Subject: Tethered inspection vehicle with survey skid

We inspect dams, quay walls and wind-farm foundations. We need a remotely operated underwater vehicle on a tether, with a skid beneath it for our survey sensors. We'll build 40 a year.

It works in the sea down to 300 m. It must pull 50 kgf ahead, so that it can drag its tether in a current, 20 kgf sideways and 10 kgf vertically. With the skid on, it must carry another 14 kg of tools, weighed in water. It should swim level, and rise by itself if the power fails. The pilot's camera must turn from straight up to straight down.

Our launch container takes 1,400 mm in length, 850 mm in width and 1,000 mm in height, not counting the tether. The vehicle may weigh 120 kg in air, ready to dive. The deck crew catch it with a single hook in a swell, so allow for twice its weight.

Our surface unit gives 500 V DC, 2.2 kW continuous and 3 kW for short peaks. The tether is 14 mm thick and its tail ends in an M24x1.5 wet-mate plug. Please fit our sensors:
- pilot's camera, body 94 mm in diameter, head 128 mm
- stereo camera, with two M6 threads 220 mm apart on top
- multibeam sonar, 134 mm wide, with M5 threads in its sides
- scanning sonar, 76 mm in diameter, which needs a view above the hull

We are a small maker of subsea equipment. We can pay for one production mould; everything else must run on tools and jigs that we make ourselves. Two fitters assemble each vehicle and service it on deck with hand tools.

The build should cost no more than 45,000 euros, without the survey sensors and the surface unit.

**Design reasoning**

**What the sea and the hook ask**

At 300 m the pressure is 1,025 x 9.81 x 300 = 3.0 MPa. Every dry space is sized for that. For the hook I take 2,200 N, a little over twice the estimated 106 kg. The third hard case is 50 kgf, or 490 N, of pull against the tether.

**Fifty kilograms from small motors**

Two stern thrusters and one across the hull would be the simplest layout. Each stern unit would then give 25 kgf. In a throat of 176 mm round a 59 mm hub, an ideal ducted propeller needs about 410 W for that. A 60 mm motor gives 1.8 N m at 1,350 rpm, which is 254 W.

Four level thrusters share the work better, and they also push sideways. At 45 degrees each would need 17.7 kgf, whose ideal power of 243 W is 95% of what the shaft gives. At 30 degrees off the long axis each needs 50 / (4 x cos 30) = 14.4 kgf, about 179 W ideal. That is 70% of the shaft power, which is ambitious but possible. The same four give up to 29 kgf sideways. Ahead and sideways alike, two of them run in reverse and lose some thrust. A fifth unit stands upright in a central well. It is identical, since one design made in batches of five suits the 45,000 euros better than a special one.

**Keeping water out of a turning shaft**

A shaft seal in each thruster would wear in silt at 3 MPa, and one leak drowns a motor. I use a magnetic coupling through a closed cup, so all the thruster's seals are static.

The cup is titanium, 36 mm across with a 1.2 mm wall. Its hoop stress is 3.0 x 18 / 1.2 = 45 MPa. Aluminium would carry about fourteen times the eddy current. The torques stand in order: 1.8 N m rated, 3 N m at the driver's limit, 4.2 N m where the magnets slip.

The propeller runs on water-lubricated bushes over a stainless sleeve, which can be changed without opening the motor. The housing is turned from 6061-T6 and hard anodised. Its 78 mm outside and 62 mm bore give 16 MPa.

**Where the one mould goes**

Five thrusters make 200 propellers a year, with twisted blades that are slow to mill. They get the production mould. The material is PBT with 30% glass. Nylon would grow about 1% in water, some 0.5 mm across the 52 mm magnet seat, and strain the glue. The blade edges lean 4 degrees for the mould's shut-offs.

The nozzle is round, so it is turned from polypropylene tube. The propeller guards are printed in nylon. The cover is 3 mm ASA, vacuum formed over a tool that the shop routs itself, with 3 degrees of draft.

**Foam above, weight below**

A closed hull would need a large mould and hide the sensors. I choose an open frame. Two 25 mm polypropylene side frames, a 20 mm deck and the floor are routed from sheet; polypropylene doesn't corrode and weighs almost nothing in water. Foam lies on the deck, and sixteen steel trim weights hang under the floor.

The skid and its sensors need lift of their own. The container leaves 125 mm outside each frame. I use 72 mm for a strapped-on foam block of 10.8 litres. At 250 kg/m3 it lifts 10.8 x 0.775 = 8.4 kg. At 62 mm the pair would lift 2.3 kg less, and beside the tools only 0.6 kg would be left for the leads and the lifting arch.

Each trim weight pulls 0.9 kg in water. Tools replace them.

**A skid that can be repaired**

A welded skid would be stiff, but welding softens the tube and one bent rail would scrap it. This one is bolted from 50 x 25 x 2 aluminium tube, sawn and drilled in jigs. Press-in sleeves keep the bolts from crushing the walls. The stereo camera hangs from a cross beam, and the multibeam sits on a bar tilted by 25 degrees.

**One hook, behind the well**

The best place for a hook is above the centre of mass, but the vertical thruster's well is there. A bridle would lie across the well. I put a 12 mm stainless hoop behind it, from which the vehicle hangs about 28 degrees bow down.

The slanting pull then has a side part of 1,033 N, shared by two legs 72 mm above their support. Bending is 516 x 72 / 170 = 219 MPa, and 9 MPa of tension comes on top. Cold-drawn rod yields at 450 MPa.

Hung from the plastic deck, the load would put about 27 MPa into a strip 150 mm wide, near its yield. An aluminium beam of 80 x 40 x 3 carries it to the side frames instead. At its weakest section, through the holes for the legs, the upward part gives 1,943 / 2 x 257 / 7,160 = 35 MPa. The side part adds 10 MPa; beside welds 6061 yields at about 115 MPa.

**Turning the camera**

The camera's weight acts about 65 mm from the tilt axis: 1.8 x 9.81 x 0.065 = 1.15 N m. A geared motor of 8 N m leaves room for the cradle, seal friction and an extra kilogram. Its gearing holds the angle. This shaft turns at only 30 degrees a second, so two ring seals will do. A pivot across the notch carries the other end of the cradle.

**Power and leads**

Feeding 48 V down the tether would take 46 A for 2.2 kW, too much for a 14 mm cable. Sending 500 V to every device would put it into every plug. One converter in a milled aluminium junction box makes 48 V, and sixteen fused ports share it out. The M24 tether connector fits no other socket.

Five thrusters at 6.3 A and 7.7 A for the rest make 39 A, or 1.9 kW. At the driver limits the total is 60 A, or 2.9 kW before losses.

Leads hang in hooks beside the bow thrusters. The camera's lead crosses to the cradle on the tilt axis, where it only twists.

**Building and servicing it**

The deck comes first, then the lift point with the vertical thruster, the junction box, the tilt drive and the level thrusters. Floats and lamps follow, then side frames and floor, camera, cover, side blocks and skid. Thrusters are closed before they go in. On deck, four knobs free the cover once the tether is unshackled, and the tether's tail is unplugged under the lifted cover. Each thruster sits in a split clamp with two screws. Nineteen zinc anodes protect the metal.

**Check against the brief**

The model below still lacks the lifting arch, a clear view down and a lower pull point for the tether. All three hold up its release.

- **300 m:** to be tested. The round housings have ample margin. The junction box floor, pierced by sixteen ports, may see about 200 MPa against a yield of 276 MPa, so it needs a pressure test first.
- **Thrust of 50, 20 and 10 kgf:** to be tested, but the pull against the tether is missed as drawn. The 50 kgf is the tight one, because the clamps also shut about 15% of the flow. If it falls short, the motors must grow. The tether also pulls too high up: the hoop lies 362 mm above the thrusters, and 490 x 0.362 = 177 N m exceeds the greatest righting moment, 106 x 9.81 x 0.103 = 107 N m, so the bow rears up. The tether must pull from near the thrusters' height; where has to be worked out.
- **14 kg of tools:** to be tested. The estimate is 16.9 kg of lift once the trim is off, with neither the leads nor the lifting arch counted. Together they must weigh less than 2.9 kg in water, or the vehicle won't rise by itself with the tools on. Tools must hang at the cross members, since the tray sags between them, and three quarters of their weight at the bow one, as the trim did, to keep it level. Without skid and side blocks only about 7 kg remains.
- **Level, and rising without power:** to be tested. The estimate is 2.5 kg of lift with full trim, leads and arch not counted, and the centre of buoyancy lies 103 mm above that of mass. For each 0.9 kg that leads and arch weigh in water, one trim weight must come off. Twelve trim weights hang at the bow and four at the stern. With side blocks flush at the stern the bow would lie 2 x 8.4 x 30 / (106 x 103) = 0.046, or 2.6 degrees, low, so the blocks end 30 mm short of it.
- **Camera up and down:** the movement is met, 90 degrees each way. The view straight down is missed with the skid on, because the multibeam lies in it. The stereo camera reaches into it too, so both must move; where to, and what that does to trim and length, has to be worked out.
- **Container:** met as drawn, at 1,250 x 756 x about 875 mm with the tether's end lying down. The moved sensors have 150 mm of length left and the arch about 125 mm of height; both must still be checked.
- **120 kg:** not shown yet. My first budget was 91 kg; with full trim and 250 kg/m3 foam it comes to about 106 kg, leads and arch not counted. They may add 14 kg and must be weighed.
- **Single hook, twice the weight:** missed as drawn. The hoop holds by calculation, but the vehicle hangs bow down. The bow is then 1,250 x sin 28 = 587 mm below the stern and can crush a foot as it lands. A rigid arch over the well, bolted on so that the cover still comes off, must bring the hook above the centre of mass; its stress and the vertical thrust it costs have to be worked out. The 2,200 N covers only 112 kg, so leads and arch may raise it.
- **Supply:** to be tested. To stay within 2.2 kW, tether and converter together must pass 86%. The tether's resistance is still to be asked for. At all driver limits together, their losses would take the peak past 3 kW, so the software holds the thrusters to 8.4 A each when all five pull hard. That makes 5 x 8.4 + 7.7 = 50 A, or 2.4 kW, and leaves 20% of the 3 kW for losses.
- **Sensors and tether plug:** all fit as drawn: clips for 94 mm, a 154 mm notch for the head, holes 220 mm apart, cheeks 134 mm apart, a 76.6 mm guard and an M24x1.5 port. The scanning sonar's view is to be tested with the arch on, since its head stands only about 28 mm out of the cover.
- **One mould, own jigs, hand tools:** the first two are met, as only the propeller is moulded and the shop makes the cover's tool and the jigs. Reach with hand tools on deck has to be tried.
- **45,000 euros:** not costed. Five identical thrusters, one mould, routed sheet and sawn tube serve it, but it must be priced before release.

design.py (build123d, millimetres) builds the pieces and their assembly, and ends with product, the parts list, where each made piece names the folder of its shop programs. Its other words: bodies: what moves as one, the first standing still; joins: how the copies of a body hold; joints: a tree, each at 0 in the pose drawn; cables: drawn only; order: each copy with the way it comes from, and how far; show: about six seconds of the product at work; yearly: how many are made in a year; spec: the ratings, loads, sizes and flows of such a product; drives: what moves each axis; tools: tool points with their payload; balances: it walks, flies, swims or balances. Part 1 of 4:

FILE: design.py
"""Inspection ROV, 300 m, five thrusters, on a survey skid. The bow is -Y, port is +X."""

import functools
from collections import namedtuple
from math import acos, atan, cos, hypot, pi, radians, sin, sqrt, tan

from build123d import *


YEARLY = 40
SIDES = (-1, 1)  # starboard, port
UP, DOWN, PORT, STARBOARD, AFT, AHEAD = (0, 0, 1), (0, 0, -1), (1, 0, 0), (-1, 0, 0), (0, 1, 0), (0, -1, 0)
PITCH = {3: 0.5, 4: 0.7, 5: 0.8, 6: 1, 8: 1.25, 12: 1.5, 16: 1.5, 24: 1.5}  # fine from M12, for connectors and the pressure sensor
CLEAR = {3: 3.4, 4: 4.5, 5: 5.5, 6: 6.6, 8: 9, 12: 13.5}
SINK = {3: 6.72, 5: 11.2, 6: 13.44, 8: 17.92}  # ISO 10642
POINT = 118  # drill point angle
LEAD_IN = 0.5
EDGE_BREAK = 0.3  # on the skid's sawn ends and cut edges
BEND_RADIUS = 1.5  # inside, in sheet thicknesses
GLUE = 0.02  # off the radius of a bonded seat
K5 = 0.005  # on the radius of a journal that a bearing is pressed onto
TIGHT = 0.04  # on the radius of a knurl, or of what is pressed into plastic

# A drilled hole. thread: how deep it is tapped; sink: countersink diameter.
Bore = namedtuple("Bore", "at along d depth thread sink", defaults=(0, 0))


def clear(at, along, m, depth, sunk=False):
    return Bore(at, along, CLEAR[m], depth + 1, sink=SINK[m] if sunk else 0)


def tapped(at, along, m, thread):
    return Bore(at, along, m, thread + 2.5 * PITCH[m], thread)


def circle(radius, count, first=0):
    return [(radius * cos(radians(first + k * 360 / count)), radius * sin(radians(first + k * 360 / count))) for k in range(count)]


def oblong(x0, x1, y0, y1, r=0):
    return [(x0, y0, r), (x1, y0, r), (x1, y1, r), (x0, y1, r)]


def both_sides(half):
    """A whole outline from its +X half."""
    return half + [(-c[0], *c[1:]) for c in half[::-1]]


def grid(xs, ys):
    return [(x, y) for y in ys for x in xs]


def about(centre, half):
    return (centre - half, centre + half)


def disc(x, y, r):
    return oblong(*about(x, r), *about(y, r), r)


# Skid, of 50 x 25 aluminium tube
TUBE_W, TUBE_T, TUBE_WALL = 50, 25, 2
HALF_WIDTH = 300
INNER = HALF_WIDTH - TUBE_T  # inside of rails and side frames
RAIL_X = HALF_WIDTH - TUBE_T / 2
RAIL_FRONT, RAIL_LENGTH = -667, 1250
SKID_TOP = 275
LOW_RAIL_Z, TOP_RAIL_Z = TUBE_T + TUBE_W / 2, SKID_TOP - TUBE_W / 2
POST_Y, POST_BOLT = (-425, 555), 11
FOOT_Y, FOOT_BOLT = (-458, 520), 11
SPARE_HOLES_Y = (-657, -638, -622, -605, -441, -430)
TIE_RAIL_Y, TIE_RAIL_Z = (-240, 365), 280
TIE_BOLTS_Y, TIE_BOLTS_Z = (-175, 15, 340), (265, 293)
BRACKET_T = 5
BAR_Y, BAR_Z, BAR_TILT, BAR_BOLT = -542, 332, 25, 12  # sonar bar: middle of its top face
BAR_RISER_Y, BAR_FOOT_Y = -500, (-483, -462)
BAR_TIES_X = (-157, -100, 118)
BEAM_Y, BEAM_Z, BEAM_HALF, BEAM_BOLT_X = -345, 336, 195, (165, 185)  # camera beam: its underside
BEAM_WEB_X, BEAM_FOOT_BOLT = 207, 12
BRACE_Y, BRACE_W, BRACE_Z, BRACE_T, BRACE_BOLT, BRACE_BOLT_Z = 130, 90, 238, 3, 30, 264
RIVET_NUT_D, RIVET_NUT_L, SLEEVE_D, SLEEVE_KNURL = 7, 11, 10, 3
RAIL_ANODES_Y = (-60, 250)
STEREO_Y, STEREO_Z, STEREO_R, STEREO_HALF, STEREO_LUG_X = -410, 266, 70, 160, 110
EYE_X, EYE_DROP, EYE_REACH, EYE_DIP, EYE_R, EYE_GLASS_R, EYE_SCREW_R = 92, 16, 126, 7, 48, 29, 40
SONAR_HALF, SONAR_PLATE, SONAR_EAR_X = 67, 3, 85
SONAR_SCREWS = ((50, 40), (68, 58))  # behind and above the middle of the bar
SKID_LAMP_X, SKID_LAMP_Y, SKID_LAMP_Z, SKID_LAMP_DIP = 240, -560, 261, 12
LASHING_Y, RAIL_LASHING_Y = -268, -160

# Side frames: outlines as (y, z, corner radius)
FRAME_T, FRAME_EDGE, FRAME_HALF, FRAME_TOP, HANDRAIL = 25, 10, 500, 757, 27
FRAME = [(-288, SKID_TOP, 30), (FRAME_HALF, SKID_TOP, 70), (FRAME_HALF, 715, 40), (385, FRAME_TOP, 80), (-300, FRAME_TOP, 300), (-FRAME_HALF - 3, 746, 75), (-FRAME_HALF - 3, 376, 35)]
FRAME_SILL, FRAME_POST = 318, 472
FRAME_WINDOWS = [
    [(-278, FRAME_SILL, 30), (FRAME_POST, FRAME_SILL, 45), (FRAME_POST, 580, 40), (-365, 580, 20), (-405, 634, 20), (-FRAME_POST, 634, 30), (-FRAME_POST, 408, 22)],
    [(-476, 697, 7), (-160, 697, 14), (-160, FRAME_TOP - HANDRAIL, 14), (-320, FRAME_TOP - HANDRAIL, 200), (-455, 723, 25)],
    oblong(-120, 160, 697, FRAME_TOP - HANDRAIL, 14),
    oblong(200, 385, 697, FRAME_TOP - HANDRAIL, 14),
]  # behind the side blocks
BLOCK_T, BLOCK_Y, BLOCK_BOTTOM, BLOCK_EDGE = 72, (-440, 470), 592, 5  # far enough ahead to carry the trim weights at the bow
BLOCK_TIES_Y = (-265, -20, 345)
TIE_W, TIE_T = 4.8, 1.4
STRAPS_Y, STRAP_W, STRAP_T, STRAP_DROP, STRAP_CLEAR, STRAP_SCREW_X = (-265, 345), 25, 2, 13, 7, 252  # from the deck to the foot of a side block

# Deck and floor
DECK_Z, DECK_T, DECK_FRONT, DECK_REAR = 592, 20, -468, 480
DECK_TOP = DECK_Z + DECK_T
DECK_SCREWS_Y = (-330, -60, 200, 450)
DECK_LIGHTENING = ((175, 50, (-305, -240)), (165, 65, (-165, -123)), (180, 52, (-25, 150)), (170, 62, (240, 375)), (143, 35, (397, 452)))  # windows on each side: x, half width, ends
BARREL_D, BARREL_L, BARREL_IN, BARREL_DEPTH = 10, 14, 20, 36
CROSS_Y, CROSS_W, CROSS_T, CROSS_Z, CROSS_SCREW = (-225, 405), 70, 20, 285, 20
TRAY_T, TRAY_HALF, TRAY_EAR = 10, 212, 262
TRAY_BOLTS = ((240, 0), (220, -12), (220, 12))
ROD_Y, ROD_Z, ROD_D = -135, 297, 14
HOOKS = ((120, -95, 1), (92, -212, 1), (261, -110, -1))  # for the leads: x, y, and whether the foot points outboard
HOOK_HALF, HOOK_DROP, HOOK_T, HOOK_SCREW = 11, 31, 1.5, 20
WEIGHT_X, WEIGHT_SIZE, WEIGHT_BOLT = (-72, 116), (180, 60, 12), 60  # off centre, so that it swims level
WEIGHT_STACKS = (6, 2)  # under the bow and the stern cross member

# Floats
FLOAT_TOP, FLOAT_FRONT, FLOAT_REAR, FLOAT_EDGE = 686, -512, 505, 12
NOTCH_HALF, NOTCH_END = 77, -180
WELL_Y, WELL_CLEAR_R = -5, 108
BAY_HALF, BAY_Y, TAIL_BAY_X, TAIL_BAY_HALF = 90, (50, 468), -240, 35  # round the lift bracket, the junction box and its tether plug
FLOAT_PLAY, CREEP = 0.5, 1.5  # between the side frames; round the pillars, as the deck grows with heat
LOBE_X = 166
TOP_FLOAT_HALF, TOP_FLOAT_Y, TOP_FLOAT_H, TOP_FLOAT_EDGE = 70, (-492, -122), 72, 50
LOBE_NOSE_R, LOBE_SCREW_TURN, LOBE_SCREW_Z = 45, 24, 659
TRANSOM_T, TRANSOM_TOP = 22, 738
FLOAT_SCREW_Y, FLOAT_SCREW_Z = -472, 656
INSERT_D, INSERT_L = 12, 18
PILLAR_D, PILLAR_HEAD_D = 16, 32

# Cover
COVER_H, COVER_FALL, COVER_WALL, COVER_FULLNESS, COVER_DRAFT = 101, 0.012, 3, 2.6, 3
COVER_HALF, COVER_FRONT, COVER_REAR, WAIST_IN, WAIST_Y = 269, -510, 481, 22, (-170, -90, 110, 200)
SHOULDER_SIDE, SHOULDER_NOTCH, SHOULDER_FRONT, SHOULDER_REAR = 70, 58, 96, 74
WELL_R, WELL_FLARE = 80, 20
KNOBS = ((LOBE_X, -398, 775), (203, 409, 760))  # x, y, height of the seat
KNOB_R, KNOB_H, DIMPLE_R, DIMPLE_SLOPE, DIMPLE_EDGE = 15, 10, 20, 50, 9
VENT_D = 25
SIDE_VENTS = [(250, y, 761) for y in (-325, -237, -149)] + [(259, y, 742) for y in (190, 275, 360, 445)]
NOTCH_VENT = (80, -368, 718)
NOSE_VENT_Y, NOSE_VENT_R, NOSE_VENT_Z, NOSE_VENT_TURNS = -415, 70, 771, (-55, 0, 55)
LIFT_HOLE = oblong(-52, 52, 108, 226, 34)
LEAD_SLOT, LEAD_TURN = 22, 35

# Thruster, along Z with the propeller at +Z
GUARD_X, GUARD_Y, THRUSTER_Z, VECTOR = 132, 331, 480, 30
VERTICAL_Z = 632
CAN_R, CAN_L, CAN_BORE_R, CAN_SCREW_R = 39, 104, 31, 35
STATOR_R, STATOR_BORE_R, STACK, END_TURNS = 30, 17, (-63, -27), 6
BEARING_BORE, BEARING_OUT, BEARING_W = 12, 28, 8  # 6001
BEARING_R, BEARING_LIP_R, JOURNAL_R = BEARING_OUT / 2, 12, BEARING_BORE / 2
REAR_BEARING_Z, FRONT_BEARING_Z = -79, -20
LEDGE_Z, LEDGE_R, BOARD_R, BOARD_T, BOARD_SCREW_R, BOARD_LIFT = -83, 21, 30, 1.6, 25.5, 6
SPIGOT_L, CORD, GROOVE_W, GROOVE_DEPTH = 9, 2, 2.7, 1.5
FIT = 0.025  # off the radius of a spigot
CAP_FLANGE, CAP_R, CAP_L, CAP_ROOM_R, CAP_FLAT, CAP_PORT_Z = 6, 30, 38, 20, 27, 20
CUP_FLANGE, CUP_R, CUP_WALL, CUP_FLOOR, CUP_END, PIN_END = 5, 18, 1.2, 4, 49, 84
MAGNETS_Z, MAGNET_SEAT_R, MAGNET_FLAT = (12, 44), 5, 4
OUTER_MAGNET_R, OUTER_MAGNET_FLAT = 26, 25
BUSH_BORE_R, BUSH_R, BUSH_L, BUSH_FLANGE_R, BUSH_FLANGE, END_FLOAT = 7, 9, 12, 12, 2, 0.4
BUSH_PLAY, WATER_GROOVE = 0.11, (2, 0.8)  # on the radius: 0.15 on the diameter is left once the bush is pressed in; width and depth
PIN_R, PIN_SLEEVE_FLANGE = 5, 1.5
PROPELLER_R, PROPELLER_PITCH, BLADE_Z = 86, 130, 50
BLADE = ((20, 4.5), (42, 4.2), (65, 3.4), (92, 2.2))  # radius, thickness
ROOT_FILLET, SHUT_OFF = 2, 4  # between blade and hub; degrees by which the mould's halves lean where they meet
THROAT_R, NOZZLE_R, NOZZLE_BACK = 88, 104, -6
SPIDER_T, SPIDER_ARM, SPIDER_REACH = 6, 10, 101
GUARD_FACE, GUARD_T, GUARD_SCREWS = 100, 6, grid((-18, 18), (-93, 93))
WASHER_T = 2
ANODE_Z, BOARD_SCREWS = -77, circle(BOARD_SCREW_R, 3, 60)
LEAD_R, LEAD_WINDOW, LEAD_WINDOW_TURN = 22, (11, 20), 100  # the motor's plugs pass two windows beside the rear bearing
PYLON_REACH, PYLON_T, PYLON_HALF, PYLON_SCREW, PYLON_FOOT, STRUT_T = 112, 25, 28, 20, 14, 10
CLAMP_WALL, CLAMP_HALF, CLAMP_SCREW, CLAMP_EAR, CLAMP_SPLIT = 6, 60, 54, 11, 1
PYLON_AT, VERTICAL_PYLON_AT = -50, -30
SOCKET_M, SOCKET_THREAD, SOCKET_HEX, PLUG_END = 16, 8, 7, 50
TETHER_M, TETHER_THREAD, TAIL_PLUG_END = 24, 16, 80
SENSOR_M = 12

# Junction box and navigation pod
BOX_Y, BOX_HALF_X, BOX_HALF_Y, BOX_H, BOX_WALL, BOX_FLOOR, LID_T = 342, 85, 120, 70, 20, 14, 20
BOX_PORTS = grid((-45, -15, 15, 45), (-69, -23, 23, 69))  # a finger fits before and behind each plug
BOX_WINDOW = (62, 100)
RECESS_Z, RECESS_DEPTH, RECESS_R, RECESS_IN = (23, 51), 10, 25, 38  # in its walls, between the screws from below and above; how far their floors end from corners and tether port
BOX_FEET = grid((-75, 75), (-70, 70))
LID_SCREWS = grid((-78, 78), (-100, -35, 35, 100)) + grid((0,), (-113, 113))
LID_CORD, LID_GROOVE_W, LID_GROOVE_DEPTH, LID_GROOVE_OUT = 3, 3.9, 2.3, 5
TETHER_PORT_Y, TETHER_PORT_Z = -80, 44
EARTH_STUDS, LID_STUD = grid((-30, 30), (-88,)), (44, -95)
MAIN_BOARD, MAIN_BOARD_POSTS, POST_H = (120, 192), grid((-30, 30), (-69, 69)) + grid((0,), (0,)), 15
CONVERTER, CONVERTER_Y, CONVERTER_SCREWS = (100, 150, 13), 15, grid((-44, 44), (-54, 84))
POD_Y, POD_FRONT, POD_WALL = 280, -29, 10

# Camera tilt
TILT_Y, TILT_Z, TILT_DOWN = -447, 642, 25
TILT_FACE_X, TILT_HALF, TILT_L, TILT_BORE_R, TILT_SCREW_R = -88, 30, 146, 21, 25.5
TILT_WALL_Z, TILT_FLANGE, TILT_NOSE_L = (-24, -12), 8, 12
NOSE_RELIEF, TILT_END_PLAY = 0.4, 0.2  # the nose seats by its flange alone: its spigot stays off the housing's wall, and its lip off the bearing
TILT_FEET, TILT_PORT_Z, TILT_ANODE = grid((-21, 21), (-24, -58)), -120, (18, -96)
TILT_SEALS_Z, TILT_SOCKET_Z, TILT_HEX = (0, 4.5), (-22, -10), 8
GEARMOTOR_R, GEARMOTOR_L, GEARMOTOR_SCREW_R, GEARMOTOR_PILOT_R = 18, 84, 15.5, 11
TILT_BOARD_R, TILT_BOARD_SCREW = 19, 14.5
SEAL_R, DRIVE_FLANGE_R, DRIVE_SCREW = 8, 20, 13
CRADLE_T, CRADLE_HALF, CRADLE_TONGUE, CRADLE_SPAN, CRADLE_TAIL, SHELF_Z, SHELF_END = 3, 70, 22, (26, 82), 140, 91, 186
CAMERA_UP, CAMERA_FACE, HEAD_R, CAMERA_R, CAMERA_L = 63, 60, 64, 47, 116
CLIPS_Y, CLIP_W, CLIP_T = (13, 98), 13, 0.8
SENSOR_Y, SENSOR_R, SENSOR_H, SENSOR_SCREWS_Y = 160, 29, 42, (160, 176)
SENSOR_TIES_Y = (150, 168)  # both run athwart
PIVOT_R, PIVOT_HALF, PIVOT_X, PIVOT_L, PIVOT_FOOT = 5, 20, 71, 40, 11

# Sockets on the boards, and the holes that leads come up through
BOARD_HOLE_D, LEAD_NOTCH, SENSOR_HOLE_D, PORT_HOLE_D = 3.2, 5, 9, 14  # each lead is laid in or passes with its plug on
BOARD_INLET, MOTOR_SOCKETS, PRESSURE_SOCKET = (11, 0), ((-1.5, 8), (-1.5, -5)), (-14, 0)
TILT_INLET, TILT_OUTLET = (13, 0), (-10.5, 0)
PORT_SOCKETS = [(x, y + 15) for x, y in BOX_PORTS]
POWER_SOCKETS, POWER_PITCH, DATA_SOCKET = grid((-6, 6), (-86.5,)), 7.2, (-42, -89)

# Lamps, scanning sonar and lift point
LAMP_X, LAMP_Y, LAMP_TOE, LAMP_SCREW = 222, -428, 15, 22
LAMP_SPACER_R, LAMP_SPACER_T, LAMP_TAB = 34, 6, 50  # a heat-proof pad between lamp and deck, screwed on from below
DECK_INSERT_D, DECK_INSERT_L = 8, 10
LIGHT_BAR_X, LIGHT_BAR_Z, LIGHT_BAR_HALF, LIGHT_BAR_SCREW = 200, 643, 71, 56
SCANNER_Y, SCANNER_R, SCANNER_TOP, SCANNER_SCREW, SCANNER_GUARD_SCREW = -77, 38, 816, 26, 10
LIFT_W, LIFT_H, LIFT_WALL = 80, 40, 3  # the beam between the side frames
LIFT_END_L, LIFT_END_T, LIFT_SCREWS, LIFT_SLEEVE_D, LIFT_DRAIN_X = 150, 12, (-60, -20, 20, 60), 20, 240
LIFT_FLOOD_D, LIFT_VENT_X = 8, 75  # drains and vents; the vents open into the float's bay, clear of the bracket's welds
LIFT_T, LIFT_HALF, LIFT_TOP, LIFT_PLATE_T, LIFT_ANODE_Z = 5, 42, 770, 8, 725
LIFT_FRONT = WELL_Y + PYLON_REACH
LIFT_Y, LIFT_REAR = LIFT_FRONT + LIFT_W / 2, LIFT_FRONT + LIFT_W
HOOP_Y, HOOP_HALF, HOOP_D, HOOP_TOP = 162, 18, 12, 842
HANG = 28  # bow down, when it is hoisted by the hoop
HOOP_FOOT, HOOP_THREAD = 571, 98  # its legs go down through beam and deck
SHACKLE_D, SHACKLE_R, SHACKLE_L, SHACKLE_RISE, SHACKLE_TURN, SHACKLE_SEAT = 8, 12, 38, 4, 52, 13.3
TERMINATION_R, TERMINATION_L, TERMINATION_TURN = 21, 105, -20
TETHER_BIGHT, TETHER_END = (840, 465), (695, -585)


# ---- Sketches and features that the pieces share


def outline(corners, lift=lambda x, y: 0):
    """A closed wire through (x, y, corner radius)."""
    points, bends = [Vector(*c[:2]) for c in corners], []
    for k, p in enumerate(points):
        r = corners[k][2] if len(corners[k]) > 2 else 0
        a, b = (points[k - 1] - p).normalized(), (points[(k + 1) % len(points)] - p).normalized()
        half = acos(max(-1, min(1, a.dot(b)))) / 2
        bend = [p + a * (r / tan(half)), p + (a + b).normalized() * (r / sin(half) - r), p + b * (r / tan(half))] if r else [p]
        bends.append([Vector(q.X, q.Y, lift(q.X, q.Y)) for q in bend])
    edges = []
    for bend, following in zip(bends, bends[1:] + bends[:1]):
        if len(bend) > 1:
            edges.append(Edge.make_three_point_arc(*bend))
        if (following[0] - bend[-1]).length > 1e-6:
            edges.append(Edge.make_line(bend[-1], following[0]))
    return Wire(edges)


def sketch(corners, plane=Plane.XY):
    return plane * Face(outline(corners))


def slab(corners, start, end, plane=Plane.XY, mode=Mode.ADD):
    """Extrudes an outline from one height over its plane to another."""
    return extrude(sketch(corners, plane.offset(start)), amount=end - start, dir=plane.z_dir, mode=mode)


def turned(profile, plane=Plane.XY, mode=Mode.ADD):
    """Revolves (radius, height, corner radius) about the plane's normal."""
    return revolve(plane * sketch(profile, Plane.XZ), Axis(plane.origin, plane.z_dir), mode=mode)


def ring(inner, outer, start, end, plane=Plane.XY, mode=Mode.ADD):
    return turned(oblong(inner, outer, start, end), plane, mode)


def facing(at, normal):
    return Plane(origin=at, z_dir=normal)


def hexagon(across):
    return circle(across / sqrt(3), 6)


def drill(bores):
    """Cuts drilled, tapped and countersunk holes."""
    cutters = []
    for b in bores:
        r = b.d / 2
        core = r - PITCH[b.d] / 2 if b.thread else r
        mouth = [(b.sink / 2, 0), (r, b.sink / 2 - r)] if b.sink else [(r, 0)]
        step = [(r, b.thread), (core, b.thread)] if b.thread else []
        profile = [(0, 0), *mouth, *step, (core, b.depth), (0, b.depth + core / tan(radians(POINT / 2)))]
        cutters.append(facing(b.at, b.along) * Solid.revolve(sketch(profile, Plane.XZ), 360, Axis.Z))
    add(cutters, mode=Mode.SUBTRACT)


def flat_edges(part, axis):
    """The edges of the two outermost faces across an axis."""
    faces = part.faces().filter_by(axis).sort_by(axis)
    return faces[0].edges() + faces[-1].edges()


def strip(line, t):
    """The section of bent sheet along a centre line."""
    points, sides = [Vector(*p) for p in line], ([], [])
    ways = [(b - a).normalized() for a, b in zip(points, points[1:])]
    for k, p in enumerate(points):
        a, b = ways[max(k - 1, 0)], ways[min(k, len(ways) - 1)]
        out = Vector(-(a + b).Y, (a + b).X) * (t / 2 / (1 + a.dot(b)))
        turn = a.cross(b).Z
        for hand, side in zip((1, -1), sides):
            q = p + out * hand
            side.append((q.X, q.Y, 0 if abs(turn) < 1e-9 else t * (BEND_RADIUS + (turn * hand < 0))))
    return sides[0] + sides[1][::-1]


def groove(r, middle):
    """An O-ring groove in a profile that rises along an outer face."""
    return [(r, middle - GROOVE_W / 2), (r - GROOVE_DEPTH, middle - GROOVE_W / 2), (r - GROOVE_DEPTH, middle + GROOVE_W / 2), (r, middle + GROOVE_W / 2)]


def barrel_holes(edges):
    """The screw holes into a plate's edge."""
    return [Bore(at, along, CLEAR[6], BARREL_DEPTH) for at, along in edges]


def barrel_middle(at, along):
    return Vector(at) + Vector(along) * BARREL_IN


def barrel_pockets(edges, t):
    """A barrel nut is pressed down onto the floor of each, which sets its thread in line with the screw."""
    for edge in edges:
        ring(0, BARREL_D / 2 - TIGHT, -BARREL_L / 2, t / 2, Plane(barrel_middle(*edge)), Mode.SUBTRACT)


# ---- Cover


def cover_height(y):
    return COVER_H - COVER_FALL * y


def cover_level(share, rise, inside):
    """The outline where the shoulders have come in by a share of their width."""
    draft = rise * COVER_H * tan(radians(COVER_DRAFT))
    side, notch, front, rear = (inside + draft + share * (s - draft) for s in (SHOULDER_SIDE, SHOULDER_NOTCH, SHOULDER_FRONT, SHOULDER_REAR))
    x, n, waist = COVER_HALF - side, NOTCH_HALF + notch, COVER_HALF - WAIST_IN - side
    nose = 0.46 * (x - n)
    half = [(n, NOTCH_END + 0.8 * notch + 0.2 * inside, 0.93 * n), (n, COVER_FRONT + front, nose), (x, COVER_FRONT + front, nose)]
    half += [(across, y, 220) for across, y in zip((x, waist, waist, x), WAIST_Y)] + [(x, COVER_REAR - rear, 48 - inside - 16 * share)]
    return both_sides(half)


COVER_TOP = Plane((0, WELL_Y, FLOAT_TOP + cover_height(WELL_Y)), x_dir=PORT, z_dir=(0, COVER_FALL, 1))


@functools.cache
def cover_body(inside=0):
    """The solid under the cover's outer face, or under a face that lies further inside."""
    power, levels = 2 / COVER_FULLNESS, []
    for turn in (0, 5, 13, 23, 34, 45, 56, 67, 77, 84, 88.5):
        share, rise = 1 - cos(radians(turn)) ** power, sin(radians(turn)) ** power
        slope = atan(SHOULDER_SIDE / COVER_H * (rise / (1 - share)) ** (COVER_FULLNESS - 1))
        levels.append(outline(cover_level(share, rise, inside * cos(slope)), lambda x, y: FLOAT_TOP + rise * cover_height(y) - inside * sin(slope)))
    lean = COVER_H * tan(radians(COVER_DRAFT))
    with BuildPart() as body:
        add(Solid.make_loft(levels))
        turned([(0, -COVER_H - 5), (WELL_R + inside, -COVER_H - 5), (WELL_R + lean + inside, -2.5 - inside, WELL_FLARE - inside), (WELL_R + 48, 2 - inside), (0, 2)], COVER_TOP, Mode.SUBTRACT)
        for x, y, z in KNOBS:
            r = DIMPLE_R + inside * tan(radians(DIMPLE_SLOPE / 2))
            turned([(0, 0), (r, 0, 6 + inside), (r + 36 / tan(radians(DIMPLE_SLOPE)), 36), (0, 36)], Plane((x, y, z - inside)), Mode.SUBTRACT)
            wall = body.faces().filter_by(GeomType.CONE).sort_by_distance((x, y, z))[0]
            fillet(wall.edges().filter_by(GeomType.BSPLINE), DIMPLE_EDGE - inside)
        split(bisect_by=Plane.YZ)
        mirror(about=Plane.YZ)
    return body.part


def vent(at, turn, rise):
    out = Vector(sin(radians(turn)) * cos(radians(rise)), -cos(radians(turn)) * cos(radians(rise)), sin(radians(rise)))
    return Bore(tuple(Vector(at) + out * 14), tuple(-out), VENT_D, 32)


LEAD_WAY = Vector(sin(radians(LEAD_TURN)), cos(radians(LEAD_TURN)), 0)
LEAD_Z = VERTICAL_Z + CAN_L + CAP_PORT_Z
COVER_HOLES = (
    [vent((side * x, y, z), side * (90 if y < KNOBS[1][1] else 105), 27) for side in SIDES for x, y, z in SIDE_VENTS]
    + [vent((side * LOBE_X + NOSE_VENT_R * sin(radians(t)), NOSE_VENT_Y - NOSE_VENT_R * cos(radians(t)), NOSE_VENT_Z), t, 45) for side in SIDES for t in NOSE_VENT_TURNS]
    + [vent((side * NOTCH_VENT[0], *NOTCH_VENT[1:]), -side * 90, 0) for side in SIDES]
    + [Bore((side * x, y, z), DOWN, 8 + 2 * CREEP, 2 * COVER_WALL + 1) for side in SIDES for x, y, z in KNOBS]
)
SCANNER_HOLE_R = SCANNER_R + 7
# The vertical thruster's lead lies in a slot that is open to the well's lower rim, so the cover lifts off it
SLOT_PLANE = Plane(COVER_TOP.from_local_coords((0, 0, LEAD_Z - COVER_TOP.origin.Z)), x_dir=COVER_TOP.from_local_coords(LEAD_WAY) - COVER_TOP.origin, z_dir=COVER_TOP.z_dir)
SLOT = oblong(WELL_R - 20, WELL_R + 24, *about(0, LEAD_SLOT / 2), LEAD_SLOT / 2)
COVER_HOLES += [Bore(tuple(SLOT_PLANE.from_local_coords((WELL_R - 2, 0, 0))), tuple(SLOT_PLANE.x_dir), LEAD_SLOT, 18)]


def make_cover():
    with BuildPart() as cover:
        add(cover_body())
        add(cover_body(COVER_WALL), mode=Mode.SUBTRACT)
        slab(LIFT_HOLE, LEAD_Z, SCANNER_TOP, mode=Mode.SUBTRACT)
        ring(0, SCANNER_HOLE_R, LEAD_Z, SCANNER_TOP, Plane((LOBE_X, SCANNER_Y, 0)), Mode.SUBTRACT)
        slab(SLOT, -COVER_H, 0, SLOT_PLANE, Mode.SUBTRACT)
        drill(COVER_HOLES)
    return cover.part


# ---- Where the units stand


def turn_to(at, z_dir, x_dir=None):
    return Plane(origin=at, x_dir=x_dir, z_dir=z_dir).location


def level_thruster(side, end):
    out = Vector(-side * sin(radians(VECTOR)), end * cos(radians(VECTOR)), 0)
    inboard = Vector(-side * cos(radians(VECTOR)), -end * sin(radians(VECTOR)), 0)
    return turn_to(Vector(side * GUARD_X, end * GUARD_Y, THRUSTER_Z) - out * GUARD_FACE, out, inboard)


def point(place, *at):
    return tuple((place * Pos(*at)).position)


def way(place, *along):
    return tuple(Vector(point(place, *along)) - place.position)


def pylon_on(can, at, foot):
    axis = Vector(way(can, *UP))
    return turn_to(point(can, 0, 0, at), axis, Vector(foot).cross(axis))


THRUSTER_NAMES = ["starboard bow", "port bow", "starboard stern", "port stern", "vertical"]
THRUSTERS = [level_thruster(side, end) for end in (-1, 1) for side in SIDES] + [turn_to((0, WELL_Y, VERTICAL_Z), DOWN, LEAD_WAY)]
POD = turn_to((0, POD_Y - PYLON_AT, CROSS_Z + PYLON_REACH), AFT, UP)
CANS = THRUSTERS + [POD]
PYLONS = [pylon_on(t, PYLON_AT, UP) for t in THRUSTERS[:4]] + [pylon_on(THRUSTERS[4], VERTICAL_PYLON_AT, AFT), pylon_on(POD, PYLON_AT, DOWN)]
BOX = Pos(0, BOX_Y, DECK_TOP)
TILT_DRIVE = Pos(TILT_FACE_X, TILT_Y, TILT_Z) * Plane.YZ.location
CRADLE = Pos(0, TILT_Y, TILT_Z) * Rot(TILT_DOWN, 0, 0)
TILT_SHAFT = CRADLE * Pos(TILT_FACE_X, 0, 0) * Plane.YZ.location
PIVOT = Pos(PIVOT_X, TILT_Y, TILT_Z)
LAMPS = [Pos(side * LAMP_X, LAMP_Y, DECK_Z) * Rot(0, 0, -side * LAMP_TOE) for side in SIDES]
LIGHT_BARS = [Pos(side * LIGHT_BAR_X, FLOAT_FRONT, LIGHT_BAR_Z) for side in SIDES]
HOOK_PLACES = [Pos(side * x, y, DECK_Z) * Rot(0, 0, 90 - 90 * side * out) for side in SIDES for x, y, out in HOOKS]
STRAPS = [Pos(0, y, DECK_Z) * Rot(0, 0, 90 - side * 90) for side in SIDES for y in STRAPS_Y]
SCANNER = Pos(LOBE_X, SCANNER_Y, DECK_TOP)
BAR = Pos(0, BAR_Y, BAR_Z) * Rot(BAR_TILT, 0, 0)
STEREO = Pos(0, STEREO_Y, STEREO_Z)
SKID_LAMPS = [Pos(side * SKID_LAMP_X, SKID_LAMP_Y, SKID_LAMP_Z) * Rot(SKID_LAMP_DIP, 0, 0) * Rot(0, 90 - side * 90, 0) for side in SIDES]


def pylon_feet(pylon, through):
    return [point(pylon, side * PYLON_SCREW, PYLON_REACH + through, 0) for side in SIDES]


# ---- Frame

FRAME_SCREWS = [(y, DECK_Z + DECK_T / 2) for y in DECK_SCREWS_Y] + [(y + s * CROSS_SCREW, CROSS_Z + CROSS_T / 2) for y in CROSS_Y for s in SIDES] + [(ROD_Y, ROD_Z)]


def frame_holes(side):
    """Both faces are countersunk, so that one frame serves either side."""
    x, along = side * FRAME_T / 2, (-side, 0, 0)
    return [clear((x, y, z), along, 6, FRAME_T, True) for y, z in FRAME_SCREWS] + [clear((x, FLOAT_SCREW_Y, FLOAT_SCREW_Z), along, 5, FRAME_T, True)]


def frame_lift_holes(side):
    return [clear((side * FRAME_T / 2, LIFT_Y + y, DECK_TOP + LIFT_H / 2), (-side, 0, 0), 8, FRAME_T, True) for y in LIFT_SCREWS]


FRAME_TIE_HOLES = [clear((FRAME_T / 2, y, TIE_BOLTS_Z[1]), STARBOARD, 6, FRAME_T) for y in TIE_BOLTS_Y]


def make_side_frame():
    with BuildPart() as frame:
        slab(FRAME, -FRAME_T / 2, FRAME_T / 2, Plane.YZ)
        for window in FRAME_WINDOWS:
            slab(window, -FRAME_T, FRAME_T, Plane.YZ, Mode.SUBTRACT)
        fillet(flat_edges(frame, Axis.X), FRAME_EDGE)
        drill([hole for side in SIDES for hole in frame_holes(side) + frame_lift_holes(side)] + FRAME_TIE_HOLES)
    return frame.part


DECK = both_sides([(NOTCH_HALF + 3, NOTCH_END + 3, 70), (NOTCH_HALF + 3, DECK_FRONT, 8), (INNER, DECK_FRONT, 8), (INNER, DECK_REAR, 8)])
DECK = DECK[:-2] + [(-190, DECK_FRONT, 20), (-170, DECK_FRONT - 9, 20), (-NOTCH_HALF - 3, DECK_FRONT - 9, 8), DECK[-1]]
TILT_LEAD_X, TILT_LEAD_Y = TILT_FACE_X + TILT_PORT_Z, -344
VERTICAL_LEAD = (64, 204)
DECK_WINDOWS = (
    [oblong(*about(0, BOX_WINDOW[0]), *about(BOX_Y, BOX_WINDOW[1]), 12), oblong(*about(TILT_LEAD_X, 13), *about(TILT_LEAD_Y, 18), 13)]
    + [oblong(*about(side * x, half), *span, 20) for x, half, span in DECK_LIGHTENING for side in SIDES]
    + [disc(0, WELL_Y, WELL_CLEAR_R), disc(LOBE_X, SCANNER_Y, 13), disc(*VERTICAL_LEAD, 13)]
)
PYLON_DECK_HOLES = [clear((x, y, DECK_T), DOWN, 6, DECK_T, True) for p in PYLONS[:4] for x, y, _ in pylon_feet(p, 0)]
LAMP_DECK_HOLES = [Bore((*point(lamp, side * LAMP_SCREW, LAMP_TAB, 0)[:2], 0), UP, DECK_INSERT_D - 0.5, DECK_INSERT_L + 2) for lamp in LAMPS for side in SIDES]
PILLAR_DECK_HOLES = [clear((side * x, y, 0), UP, 8, DECK_T) for x, y, _ in KNOBS for side in SIDES]
HOOP_LEGS = grid(about(0, HOOP_HALF), (HOOP_Y,))
LIFT_DECK_HOLES = [clear((x, y, 0), UP, HOOP_D, DECK_T) for x, y in HOOP_LEGS]
TAPPING_DECK_HOLES = [Bore((*point(place, x, 0, 0)[:2], 0), UP, 2.8, 16) for places, x in ((HOOK_PLACES, HOOK_SCREW), (STRAPS, STRAP_SCREW_X)) for place in places]
BOX_DECK_HOLES = [clear((x, BOX_Y + y, 0), UP, 6, DECK_T) for x, y in BOX_FEET]
TILT_DECK_HOLES = [clear((TILT_FACE_X + z, TILT_Y + x, 0), UP, 5, DECK_T) for x, z in TILT_FEET]
PIVOT_DECK_HOLES = [clear((PIVOT_X + PIVOT_L - 14, TILT_Y + side * PIVOT_FOOT, 0), UP, 5, DECK_T) for side in SIDES]
SCANNER_DECK_HOLES = [clear((LOBE_X + side * SCANNER_SCREW, SCANNER_Y, 0), UP, 5, DECK_T) for side in SIDES]
DECK_EDGES = [((side * INNER, y, DECK_T / 2), (-side, 0, 0)) for side in SIDES for y in DECK_SCREWS_Y]
DECK_HOLES = PYLON_DECK_HOLES + PILLAR_DECK_HOLES + LIFT_DECK_HOLES + BOX_DECK_HOLES + TILT_DECK_HOLES + PIVOT_DECK_HOLES + SCANNER_DECK_HOLES
DECK_JIG_HOLES = barrel_holes(DECK_EDGES) + LAMP_DECK_HOLES + TAPPING_DECK_HOLES


def make_deck():
    with BuildPart() as deck:
        slab(DECK, 0, DECK_T)
        for window in DECK_WINDOWS:
            slab(window, 0, DECK_T, mode=Mode.SUBTRACT)
        barrel_pockets(DECK_EDGES, DECK_T)
        drill(DECK_HOLES + DECK_JIG_HOLES)
    return deck.part


CROSS = oblong(*about(0, INNER), *about(0, CROSS_W / 2), 2)
CROSS_EDGES = [((side * INNER, s * CROSS_SCREW, CROSS_T / 2), (-side, 0, 0)) for side in SIDES for s in SIDES]
CROSS_BOLT_HOLES = [clear((side * x, y, CROSS_T), DOWN, 6, CROSS_T) for side in SIDES for x, y in TRAY_BOLTS]
WEIGHT_BOLTS_X = [x for middle in WEIGHT_X for x in about(middle, WEIGHT_BOLT)]
CROSS_WEIGHT_HOLES = [clear((x, 0, CROSS_T), DOWN, 6, CROSS_T) for x in WEIGHT_BOLTS_X]
CROSS_HOLES = CROSS_BOLT_HOLES + CROSS_WEIGHT_HOLES + barrel_holes(CROSS_EDGES)


def make_cross_member():
    with BuildPart() as member:
        slab(CROSS, 0, CROSS_T)
        barrel_pockets(CROSS_EDGES, CROSS_T)
        drill(CROSS_HOLES)
    return member.part


TRAY = both_sides([(x, y + dy, 8) for x, y, dy in ((TRAY_EAR, CROSS_Y[0], -30), (TRAY_EAR, CROSS_Y[0], 30), (TRAY_HALF, CROSS_Y[0], 30), (TRAY_HALF, CROSS_Y[1], -30), (TRAY_EAR, CROSS_Y[1], -30), (TRAY_EAR, CROSS_Y[1], 30))])
TRAY_WINDOWS = [oblong(-66, 66, -175, 200, 30)] + [oblong(*about(side * 138, 48), *span, 30) for side in SIDES for span in ((-175, 75), (105, 355))]
WEIGHT_TRAY_HOLES = [clear((x, y, TRAY_T), DOWN, 6, TRAY_T) for x, y in grid(WEIGHT_BOLTS_X, CROSS_Y)]
POD_TRAY_HOLES = [clear((x, y, 0), UP, 6, TRAY_T) for x, y, _ in pylon_feet(PYLONS[5], 0)]
TRAY_HOLES = [clear((side * x, at + y, TRAY_T), DOWN, 6, TRAY_T) for at in CROSS_Y for side in SIDES for x, y in TRAY_BOLTS] + WEIGHT_TRAY_HOLES + POD_TRAY_HOLES


def make_ballast_tray():
    with BuildPart() as tray:
        slab(TRAY, 0, TRAY_T)
        for window in TRAY_WINDOWS:
            slab(window, 0, TRAY_T, mode=Mode.SUBTRACT)
        drill(TRAY_HOLES)
    return tray.part


WEIGHT_HOLES = [clear((x, 0, WEIGHT_SIZE[2]), DOWN, 6, WEIGHT_SIZE[2]) for x in about(0, WEIGHT_BOLT)]


def make_trim_weight():
    with BuildPart() as weight:
        Box(*WEIGHT_SIZE, align=(Align.CENTER, Align.CENTER, Align.MIN))
        drill(WEIGHT_HOLES)
    return weight.part


LAMP_SPACER = both_sides([(LAMP_SPACER_R, -LAMP_SPACER_R, LAMP_SPACER_R), (LAMP_SPACER_R, LAMP_TAB + 10, 12)])
LAMP_SPACER_HOLES = [clear((side * LAMP_SCREW, 0, 0), DOWN, 5, LAMP_SPACER_T, True) for side in SIDES]
LAMP_TAB_HOLES = [clear((side * LAMP_SCREW, LAMP_TAB, -LAMP_SPACER_T), UP, 5, LAMP_SPACER_T) for side in SIDES]


def make_lamp_spacer():
    with BuildPart() as spacer:
        slab(LAMP_SPACER, -LAMP_SPACER_T, 0)
        drill(LAMP_SPACER_HOLES + LAMP_TAB_HOLES)
    return spacer.part


ROD_HOLES = [tapped((side * INNER, 0, 0), (-side, 0, 0), 6, 17) for side in SIDES]


def make_tie_rod():
    with BuildPart() as rod:
        ring(0, ROD_D / 2, -INNER, INNER, Plane.YZ)
        drill(ROD_HOLES)
    return rod.part


# The lift point is one weldment: a beam with a plate at each end and two sleeves, and on it a bracket under a top plate.
# Hoisted, the vehicle hangs 28 degrees bow down. Twice its weight, 2200 N, along that line puts 230 MPa into the hoop's legs,
# 45 MPa into the beam and 6 MPa into the side frames at each screw; the deck bears none of it in bending.
LIFT_SPAN, LIFT_BASE, LIFT_UNDER = INNER - LIFT_END_T, DECK_TOP + LIFT_H, LIFT_TOP - LIFT_PLATE_T
LIFT_SLEEVE_HOLES = [Bore((x, y, LIFT_BASE), DOWN, LIFT_SLEEVE_D, LIFT_H + 1) for x, y in HOOP_LEGS]
LIFT_BEAM_HOLES = LIFT_SLEEVE_HOLES + [Bore((side * LIFT_DRAIN_X, LIFT_FRONT, DECK_TOP + 10), AFT, LIFT_FLOOD_D, LIFT_W + 1) for side in SIDES]
LIFT_BEAM_HOLES += [Bore((side * LIFT_VENT_X, LIFT_Y, LIFT_BASE), DOWN, LIFT_FLOOD_D, LIFT_WALL + 1) for side in SIDES]


def make_lift_beam():
    """It floods and drains through a hole near each end, and its air leaves by two vents on top."""
    with BuildPart() as beam:
        slab(oblong(LIFT_FRONT, LIFT_REAR, DECK_TOP, LIFT_BASE, 1), -LIFT_SPAN, LIFT_SPAN, Plane.YZ)
        slab(oblong(LIFT_FRONT + LIFT_WALL, LIFT_REAR - LIFT_WALL, DECK_TOP + LIFT_WALL, LIFT_BASE - LIFT_WALL), -LIFT_SPAN, LIFT_SPAN, Plane.YZ, Mode.SUBTRACT)
        drill(LIFT_BEAM_HOLES)
    return beam.part


LIFT_END_HOLES = [tapped((LIFT_END_T / 2, y, 0), STARBOARD, 8, LIFT_END_T + 3) for y in LIFT_SCREWS]


def make_lift_beam_end():
    with BuildPart() as end:
        Box(LIFT_END_T, LIFT_END_L, LIFT_H)
        drill(LIFT_END_HOLES)
    return end.part


LIFT_SLEEVE_WALL = 3.5


def make_lift_sleeve():
    with BuildPart() as sleeve:
        ring(LIFT_SLEEVE_D / 2 - LIFT_SLEEVE_WALL, LIFT_SLEEVE_D / 2, -LIFT_H, 0)
    return sleeve.part


LIFT_LINE = [(side * (LIFT_HALF - LIFT_T / 2), y) for side, y in ((-1, LIFT_REAR), (-1, LIFT_FRONT + LIFT_T / 2), (1, LIFT_FRONT + LIFT_T / 2), (1, LIFT_REAR))]
LIFT_WEB_HOLES = [clear(at, AHEAD, 6, LIFT_T) for at in pylon_feet(PYLONS[4], LIFT_T)]
LIFT_ANODE_HOLE = tapped((-LIFT_HALF, LIFT_Y, LIFT_ANODE_Z), PORT, 5, LIFT_T + 2)


def make_lift_bracket():
    """Its web carries the vertical thruster; its cheeks take the hoop's pull aft down to the beam."""
    with BuildPart() as bracket:
        slab(strip(LIFT_LINE, LIFT_T), LIFT_BASE, LIFT_UNDER)
        drill(LIFT_WEB_HOLES + [LIFT_ANODE_HOLE])
    return bracket.part


LIFT_PLATE = oblong(*about(0, LIFT_HALF), LIFT_FRONT, LIFT_REAR, 12)
LIFT_PLATE_HOLES = [Bore((x, y, LIFT_TOP), DOWN, HOOP_D + 0.5, LIFT_PLATE_T + 1) for x, y in HOOP_LEGS]


def make_lift_plate():
    with BuildPart() as plate:
        slab(LIFT_PLATE, LIFT_UNDER, LIFT_TOP)
        drill(LIFT_PLATE_HOLES)
    return plate.part


HOOP_LEG = HOOP_TOP - HOOP_HALF - HOOP_FOOT


def make_lift_hoop():
    """Of cold-drawn rod, which yields at 450 MPa."""
    with BuildPart() as hoop:
        with BuildLine(Plane.XZ):
            Line((-HOOP_HALF, 0), (-HOOP_HALF, HOOP_LEG))
            ThreePointArc((-HOOP_HALF, HOOP_LEG), (0, HOOP_LEG + HOOP_HALF), (HOOP_HALF, HOOP_LEG))
            Line((HOOP_HALF, HOOP_LEG), (HOOP_HALF, 0))
        with BuildSketch(Plane((-HOOP_HALF, 0, 0))):
            Circle(HOOP_D / 2)
        sweep()
    return hoop.part


# ---- Floats

FLOAT_H = FLOAT_TOP - DECK_TOP
FLOAT = both_sides([(NOTCH_HALF, NOTCH_END, 70), (NOTCH_HALF, FLOAT_FRONT, LOBE_NOSE_R), (INNER - FLOAT_PLAY, FLOAT_FRONT, 15), (INNER - FLOAT_PLAY, FLOAT_REAR, 15)])
FLOAT_BAYS = [oblong(*about(0, BAY_HALF), *BAY_Y, 12), oblong(TAIL_BAY_X, 0, *about(BOX_Y + TETHER_PORT_Y, TAIL_BAY_HALF), 12)]
FLOAT_BAYS += [disc(0, WELL_Y, WELL_CLEAR_R), disc(LOBE_X, SCANNER_Y, SCANNER_R + 3)]
TUNNEL_H = LIFT_H + 2
FLOAT_TUNNELS = [oblong(*about(0, INNER + 12), *about(LIFT_Y, LIFT_W / 2 + 2), 12)] + [oblong(*about(side * (INNER - 5), 18), *about(LIFT_Y, LIFT_END_L / 2 + 5), 12) for side in SIDES]  # over the lift beam
POCKET_H = TILT_Z + TILT_HALF + 3 - DECK_TOP
FLOAT_POCKETS = [
    [(-50, TILT_Y - 34, 12), (-50, TILT_Y + 34, 12), (TILT_LEAD_X + 36, TILT_Y + 34), (TILT_LEAD_X + 36, TILT_LEAD_Y + 22, 12), (-248, TILT_LEAD_Y + 22, 12), (-248, TILT_Y - 34, 12)],
    oblong(50, PIVOT_X + PIVOT_L + 8, *about(TILT_Y, PIVOT_HALF + 4), 12),
]
INSERT_HOLES = [Bore((side * INNER, FLOAT_SCREW_Y, FLOAT_SCREW_Z - DECK_TOP), (-side, 0, 0), INSERT_D, INSERT_L) for side in SIDES]
INSERT_HOLES += [Bore((side * LIGHT_BAR_X + s * LIGHT_BAR_SCREW, FLOAT_FRONT, LIGHT_BAR_Z - DECK_TOP), AFT, INSERT_D, INSERT_L) for side in SIDES for s in SIDES]
LOBE_WAYS = [Vector(side * sin(radians(LOBE_SCREW_TURN)), cos(radians(LOBE_SCREW_TURN)), 0) for side in SIDES]
LOBE_HOLES = [Bore(tuple(Vector(side * (NOTCH_HALF + LOBE_NOSE_R), FLOAT_FRONT + LOBE_NOSE_R, LOBE_SCREW_Z - DECK_TOP) - into * LOBE_NOSE_R), tuple(into), INSERT_D, INSERT_L) for side, into in zip(SIDES, LOBE_WAYS)]
INSERT_HOLES += LOBE_HOLES
FLOAT_HOLES = INSERT_HOLES + [Bore((side * x, y, FLOAT_H), DOWN, PILLAR_D + 2 * CREEP, FLOAT_H + 1) for side in SIDES for x, y, _ in KNOBS]


def make_float():
    with BuildPart() as hull:
        slab(FLOAT, 0, FLOAT_H)
        fillet(flat_edges(hull, Axis.Z), FLOAT_EDGE)
        for rooms, height in ((FLOAT_BAYS, FLOAT_H), (FLOAT_POCKETS, POCKET_H), (FLOAT_TUNNELS, TUNNEL_H)):
            for room in rooms:
                slab(room, 0, height, mode=Mode.SUBTRACT)
        drill(FLOAT_HOLES)
    return hull.part


TOP_FLOAT = oblong(*about(0, TOP_FLOAT_HALF), *TOP_FLOAT_Y, TOP_FLOAT_HALF)
TOP_FLOAT_HOLES = [Bore((0, KNOBS[0][1], TOP_FLOAT_H), DOWN, PILLAR_D + 2 * CREEP, TOP_FLOAT_H + 1)]


def make_top_float():
    with BuildPart() as block:
        slab(TOP_FLOAT, 0, TOP_FLOAT_H)
        fillet(block.faces().sort_by(Axis.Z)[-1].edges(), TOP_FLOAT_EDGE)
        drill(TOP_FLOAT_HOLES)
    return block.part


TRANSOM = oblong(*about(0, INNER - FLOAT_PLAY), 0, TRANSOM_TOP - FLOAT_TOP, 6)


def make_transom():
    with BuildPart() as transom:
        slab(TRANSOM, 0, TRANSOM_T, Plane.XZ)
        fillet(flat_edges(transom, Axis.Y), BLOCK_EDGE)
    return transom.part


BLOCK = oblong(*BLOCK_Y, 0, FRAME_TOP - BLOCK_BOTTOM, 8)
BLOCK_HOLES = [Bore((BLOCK_T / 2, y, FRAME_TOP - HANDRAIL - TIE_T - BLOCK_BOTTOM), STARBOARD, 6, BLOCK_T + 1) for y in BLOCK_TIES_Y]
BLOCK_INSERT_HOLES = [Bore((0, y, 0), UP, INSERT_D, INSERT_L) for y in STRAPS_Y]


def make_side_block():
    with BuildPart() as block:
        slab(BLOCK, -BLOCK_T / 2, BLOCK_T / 2, Plane.YZ)
        fillet(flat_edges(block, Axis.X), BLOCK_EDGE)
        drill(BLOCK_HOLES + BLOCK_INSERT_HOLES)
    return block.part


BLOCK_X = HALF_WIDTH + BLOCK_T / 2
STRAP_LINE = [(x, -STRAP_T / 2 - low * STRAP_DROP) for x, low in ((STRAP_SCREW_X - 10, 0), (INNER - STRAP_CLEAR, 0), (INNER - STRAP_CLEAR, 1), (HALF_WIDTH + STRAP_CLEAR, 1), (HALF_WIDTH + STRAP_CLEAR, 0), (BLOCK_X + 12, 0))]
STRAP_HOLES = [Bore((x, 0, -STRAP_T), UP, d, STRAP_T + 1) for x, d in ((STRAP_SCREW_X, 3.9), (BLOCK_X, CLEAR[5]))]
STRAP = (STRAP_LINE, STRAP_T, STRAP_W / 2, STRAP_HOLES, Plane.XZ)


def make_block_strap():
    """Passes under the frame's middle rail, and keeps the block from swinging out about its ties."""
    return make_bent(*STRAP)


def pillar_profile(shoulder, top):
    r, head = PILLAR_D / 2, PILLAR_HEAD_D / 2
    return [(0, 0), (r - 1, 0), (r, 1), (r, shoulder), (head - LEAD_IN, shoulder), (head, shoulder + LEAD_IN), (head, top - 1), (head - 1, top), (0, top)]


def pillar_holes(top):
    return [tapped((0, 0, 0), UP, 8, 22), tapped((0, 0, top), DOWN, 8, 20)]


BOW_PILLAR = (FLOAT_H + TOP_FLOAT_H, KNOBS[0][2] - COVER_WALL - DECK_TOP)
STERN_PILLAR = (FLOAT_H, KNOBS[1][2] - COVER_WALL - DECK_TOP)


def make_pillar(shoulder, top):
    """Its head holds the floats down on the deck, and carries the cover."""
    with BuildPart() as pillar:
        turned(pillar_profile(shoulder, top))
        drill(pillar_holes(top))
    return pillar.part


def make_bow_pillar():
    return make_pillar(*BOW_PILLAR)


def make_stern_pillar():
    return make_pillar(*STERN_PILLAR)


KNOB_STUD = 20

KNOB = [(0, -KNOB_STUD), (3.2, -KNOB_STUD), (4, 0.8 - KNOB_STUD), (4, -2.5), (3.1, -2.5), (3.1, 0), (KNOB_R - 1, 0), (KNOB_R, 1), (KNOB_R, KNOB_H - 2), (KNOB_R - 2, KNOB_H), (0, KNOB_H)]
KNOB_SLOT = (3, 2.5)


def make_cover_knob():
    with BuildPart() as knob:
        turned(KNOB)
        slab(oblong(*about(0, KNOB_R + 1), *about(0, KNOB_SLOT[0] / 2)), KNOB_H - KNOB_SLOT[1], KNOB_H, mode=Mode.SUBTRACT)
    return knob.part


SCANNER_GUARD_Z = FLOAT_H + TOP_FLOAT_H
SCANNER_GUARD_HOLES = [clear((0, side * (SCANNER_R + 5), SCANNER_GUARD_SCREW), (0, -side, 0), 4, 6) for side in SIDES]


def make_scanner_guard():
    top, bore, wall = SCANNER_TOP - DECK_TOP - SCANNER_GUARD_Z, SCANNER_R + 0.3, SCANNER_R + 5
    with BuildPart() as guard:
        turned([(bore + 1, 0), (wall, 0), (wall, top + 8, 3), (bore - 7, top + 8), (bore - 7, top + 1), (bore, top + 1), (bore, 1)])
        with PolarLocations(wall, 4, 20):
            with Locations((0, 0, top - 24)):
                Box(44, 50, 32, mode=Mode.SUBTRACT)
        drill(SCANNER_GUARD_HOLES)
    return guard.part


# ---- Skid


def make_tube(length, holes):
    """Along Z from 0, with its 25 along X."""
    with BuildPart() as tube:
        with BuildSketch():
            RectangleRounded(TUBE_T, TUBE_W, 1)
            Rectangle(TUBE_T - 2 * TUBE_WALL, TUBE_W - 2 * TUBE_WALL, mode=Mode.SUBTRACT)
        extrude(amount=length)
        chamfer(flat_edges(tube, Axis.Z), EDGE_BREAK)
        drill(holes)
    return tube.part


def sleeve_holes(holes):
    """The near wall of each bolt hole is opened for its sleeve."""
    return [b._replace(d=SLEEVE_D, depth=TUBE_WALL + 1) for b in holes if b.d == CLEAR[6]]


def sleeved_tube(length, holes):
    return length, holes + sleeve_holes(holes)


def crosswise(at, off=0, m=6):
    return clear((TUBE_T / 2, off, at), STARBOARD, m, TUBE_T)


def edgewise(at):
    return clear((0, TUBE_W / 2, at), AHEAD, 6, TUBE_W)


POST_BOLTS = [(y + s * POST_BOLT, -s * POST_BOLT) for y in POST_Y for s in SIDES]  # y, and height over the rail's middle
FOOT_BOLTS_Y = [y + s * FOOT_BOLT for y in FOOT_Y for s in SIDES]
BEAM_FEET_Y = about(BEAM_Y, BEAM_FOOT_BOLT)
RAIL_POST_HOLES = [crosswise(y - RAIL_FRONT, up) for y, up in POST_BOLTS]
LOW_RAIL = sleeved_tube(RAIL_LENGTH, RAIL_POST_HOLES + [edgewise(y - RAIL_FRONT) for y in FOOT_BOLTS_Y])
TOP_RAIL = sleeved_tube(
    RAIL_LENGTH,
    RAIL_POST_HOLES
    + [edgewise(y - RAIL_FRONT) for y in BAR_FOOT_Y + BEAM_FEET_Y]
    + [crosswise(y - RAIL_FRONT, TIE_BOLTS_Z[0] - TOP_RAIL_Z) for y in TIE_BOLTS_Y]
    + [crosswise(SKID_LAMP_Y - RAIL_FRONT, SKID_LAMP_Z - TOP_RAIL_Z)]
    + [Bore((TUBE_T / 2, BRACE_BOLT_Z - TOP_RAIL_Z, y - RAIL_FRONT), STARBOARD, RIVET_NUT_D, TUBE_T + 1) for y in about(BRACE_Y, BRACE_BOLT) + RAIL_ANODES_Y]
    + [Bore((0, TUBE_W / 2, y - RAIL_FRONT), AHEAD, 5.5, 2 * TUBE_WALL) for y in SPARE_HOLES_Y],
)
POST = sleeved_tube(SKID_TOP - TUBE_T, [crosswise(z - s * POST_BOLT - TUBE_T, s * POST_BOLT) for z in (LOW_RAIL_Z, TOP_RAIL_Z) for s in SIDES])
ENDS = about(HALF_WIDTH, RAIL_X)
FOOT = (2 * HALF_WIDTH, [b for at in ENDS for off in about(0, FOOT_BOLT) for b in (crosswise(at, off), Bore((-TUBE_T / 2, off, at), PORT, 13, 2 * TUBE_WALL))])
SONAR_BAR = sleeved_tube(2 * HALF_WIDTH, [crosswise(at, off) for at in ENDS for off in about(0, BAR_BOLT)] + [crosswise(at) for at in about(HALF_WIDTH, SONAR_EAR_X)])
CAMERA_BEAM = sleeved_tube(2 * BEAM_HALF, [crosswise(at) for x in (*BEAM_BOLT_X, STEREO_LUG_X) for at in about(BEAM_HALF, x)])
TIE_RAIL = sleeved_tube(TIE_RAIL_Y[1] - TIE_RAIL_Y[0], [crosswise(y - TIE_RAIL_Y[0], z - TIE_RAIL_Z) for y in TIE_BOLTS_Y for z in TIE_BOLTS_Z])


def make_low_rail():
    return make_tube(*LOW_RAIL)


def make_top_rail():
    return make_tube(*TOP_RAIL)


def make_post():
    return make_tube(*POST)


def make_foot():
    return make_tube(*FOOT)


def make_sonar_bar():
    return make_tube(*SONAR_BAR)


def make_camera_beam():
    return make_tube(*CAMERA_BEAM)


def make_tie_rail():
    return make_tube(*TIE_RAIL)


def make_bent(line, t, half, holes, plane):
    with BuildPart() as bracket:
        slab(strip(line, t), -half, half, plane)
        drill(holes)
    return bracket.part


UNDER_BAR = -TUBE_T - BRACKET_T / 2
_, BAR_MID_Y, BAR_MID_Z = point(BAR, 0, 0, UNDER_BAR)
ON_RAIL = SKID_TOP + BRACKET_T / 2
BAR_BRACKET = (
    [(BAR_FOOT_Y[1] + 12, ON_RAIL), (BAR_RISER_Y, ON_RAIL), (BAR_RISER_Y, BAR_MID_Z + (BAR_RISER_Y - BAR_MID_Y) * tan(radians(BAR_TILT))), point(BAR, 0, -TUBE_W / 2, UNDER_BAR)[1:]],
    BRACKET_T,
    TUBE_T / 2,
    [clear((0, y, SKID_TOP + BRACKET_T), DOWN, 6, BRACKET_T) for y in BAR_FOOT_Y] + [clear(point(BAR, 0, y, -TUBE_T), way(BAR, *DOWN), 6, BRACKET_T) for y in about(0, BAR_BOLT)],
    Plane.YZ,
)
BEAM_BRACKET = (
    [(BEAM_BOLT_X[0] - 12, BEAM_Z - BRACKET_T / 2), (BEAM_WEB_X, BEAM_Z - BRACKET_T / 2), (BEAM_WEB_X, ON_RAIL), (HALF_WIDTH, ON_RAIL)],
    BRACKET_T,
    22,
    [clear((x, 0, BEAM_Z), DOWN, 6, BRACKET_T) for x in BEAM_BOLT_X] + [clear((RAIL_X, y, SKID_TOP + BRACKET_T), DOWN, 6, BRACKET_T) for y in about(0, BEAM_FOOT_BOLT)],
    Plane.XZ,
)
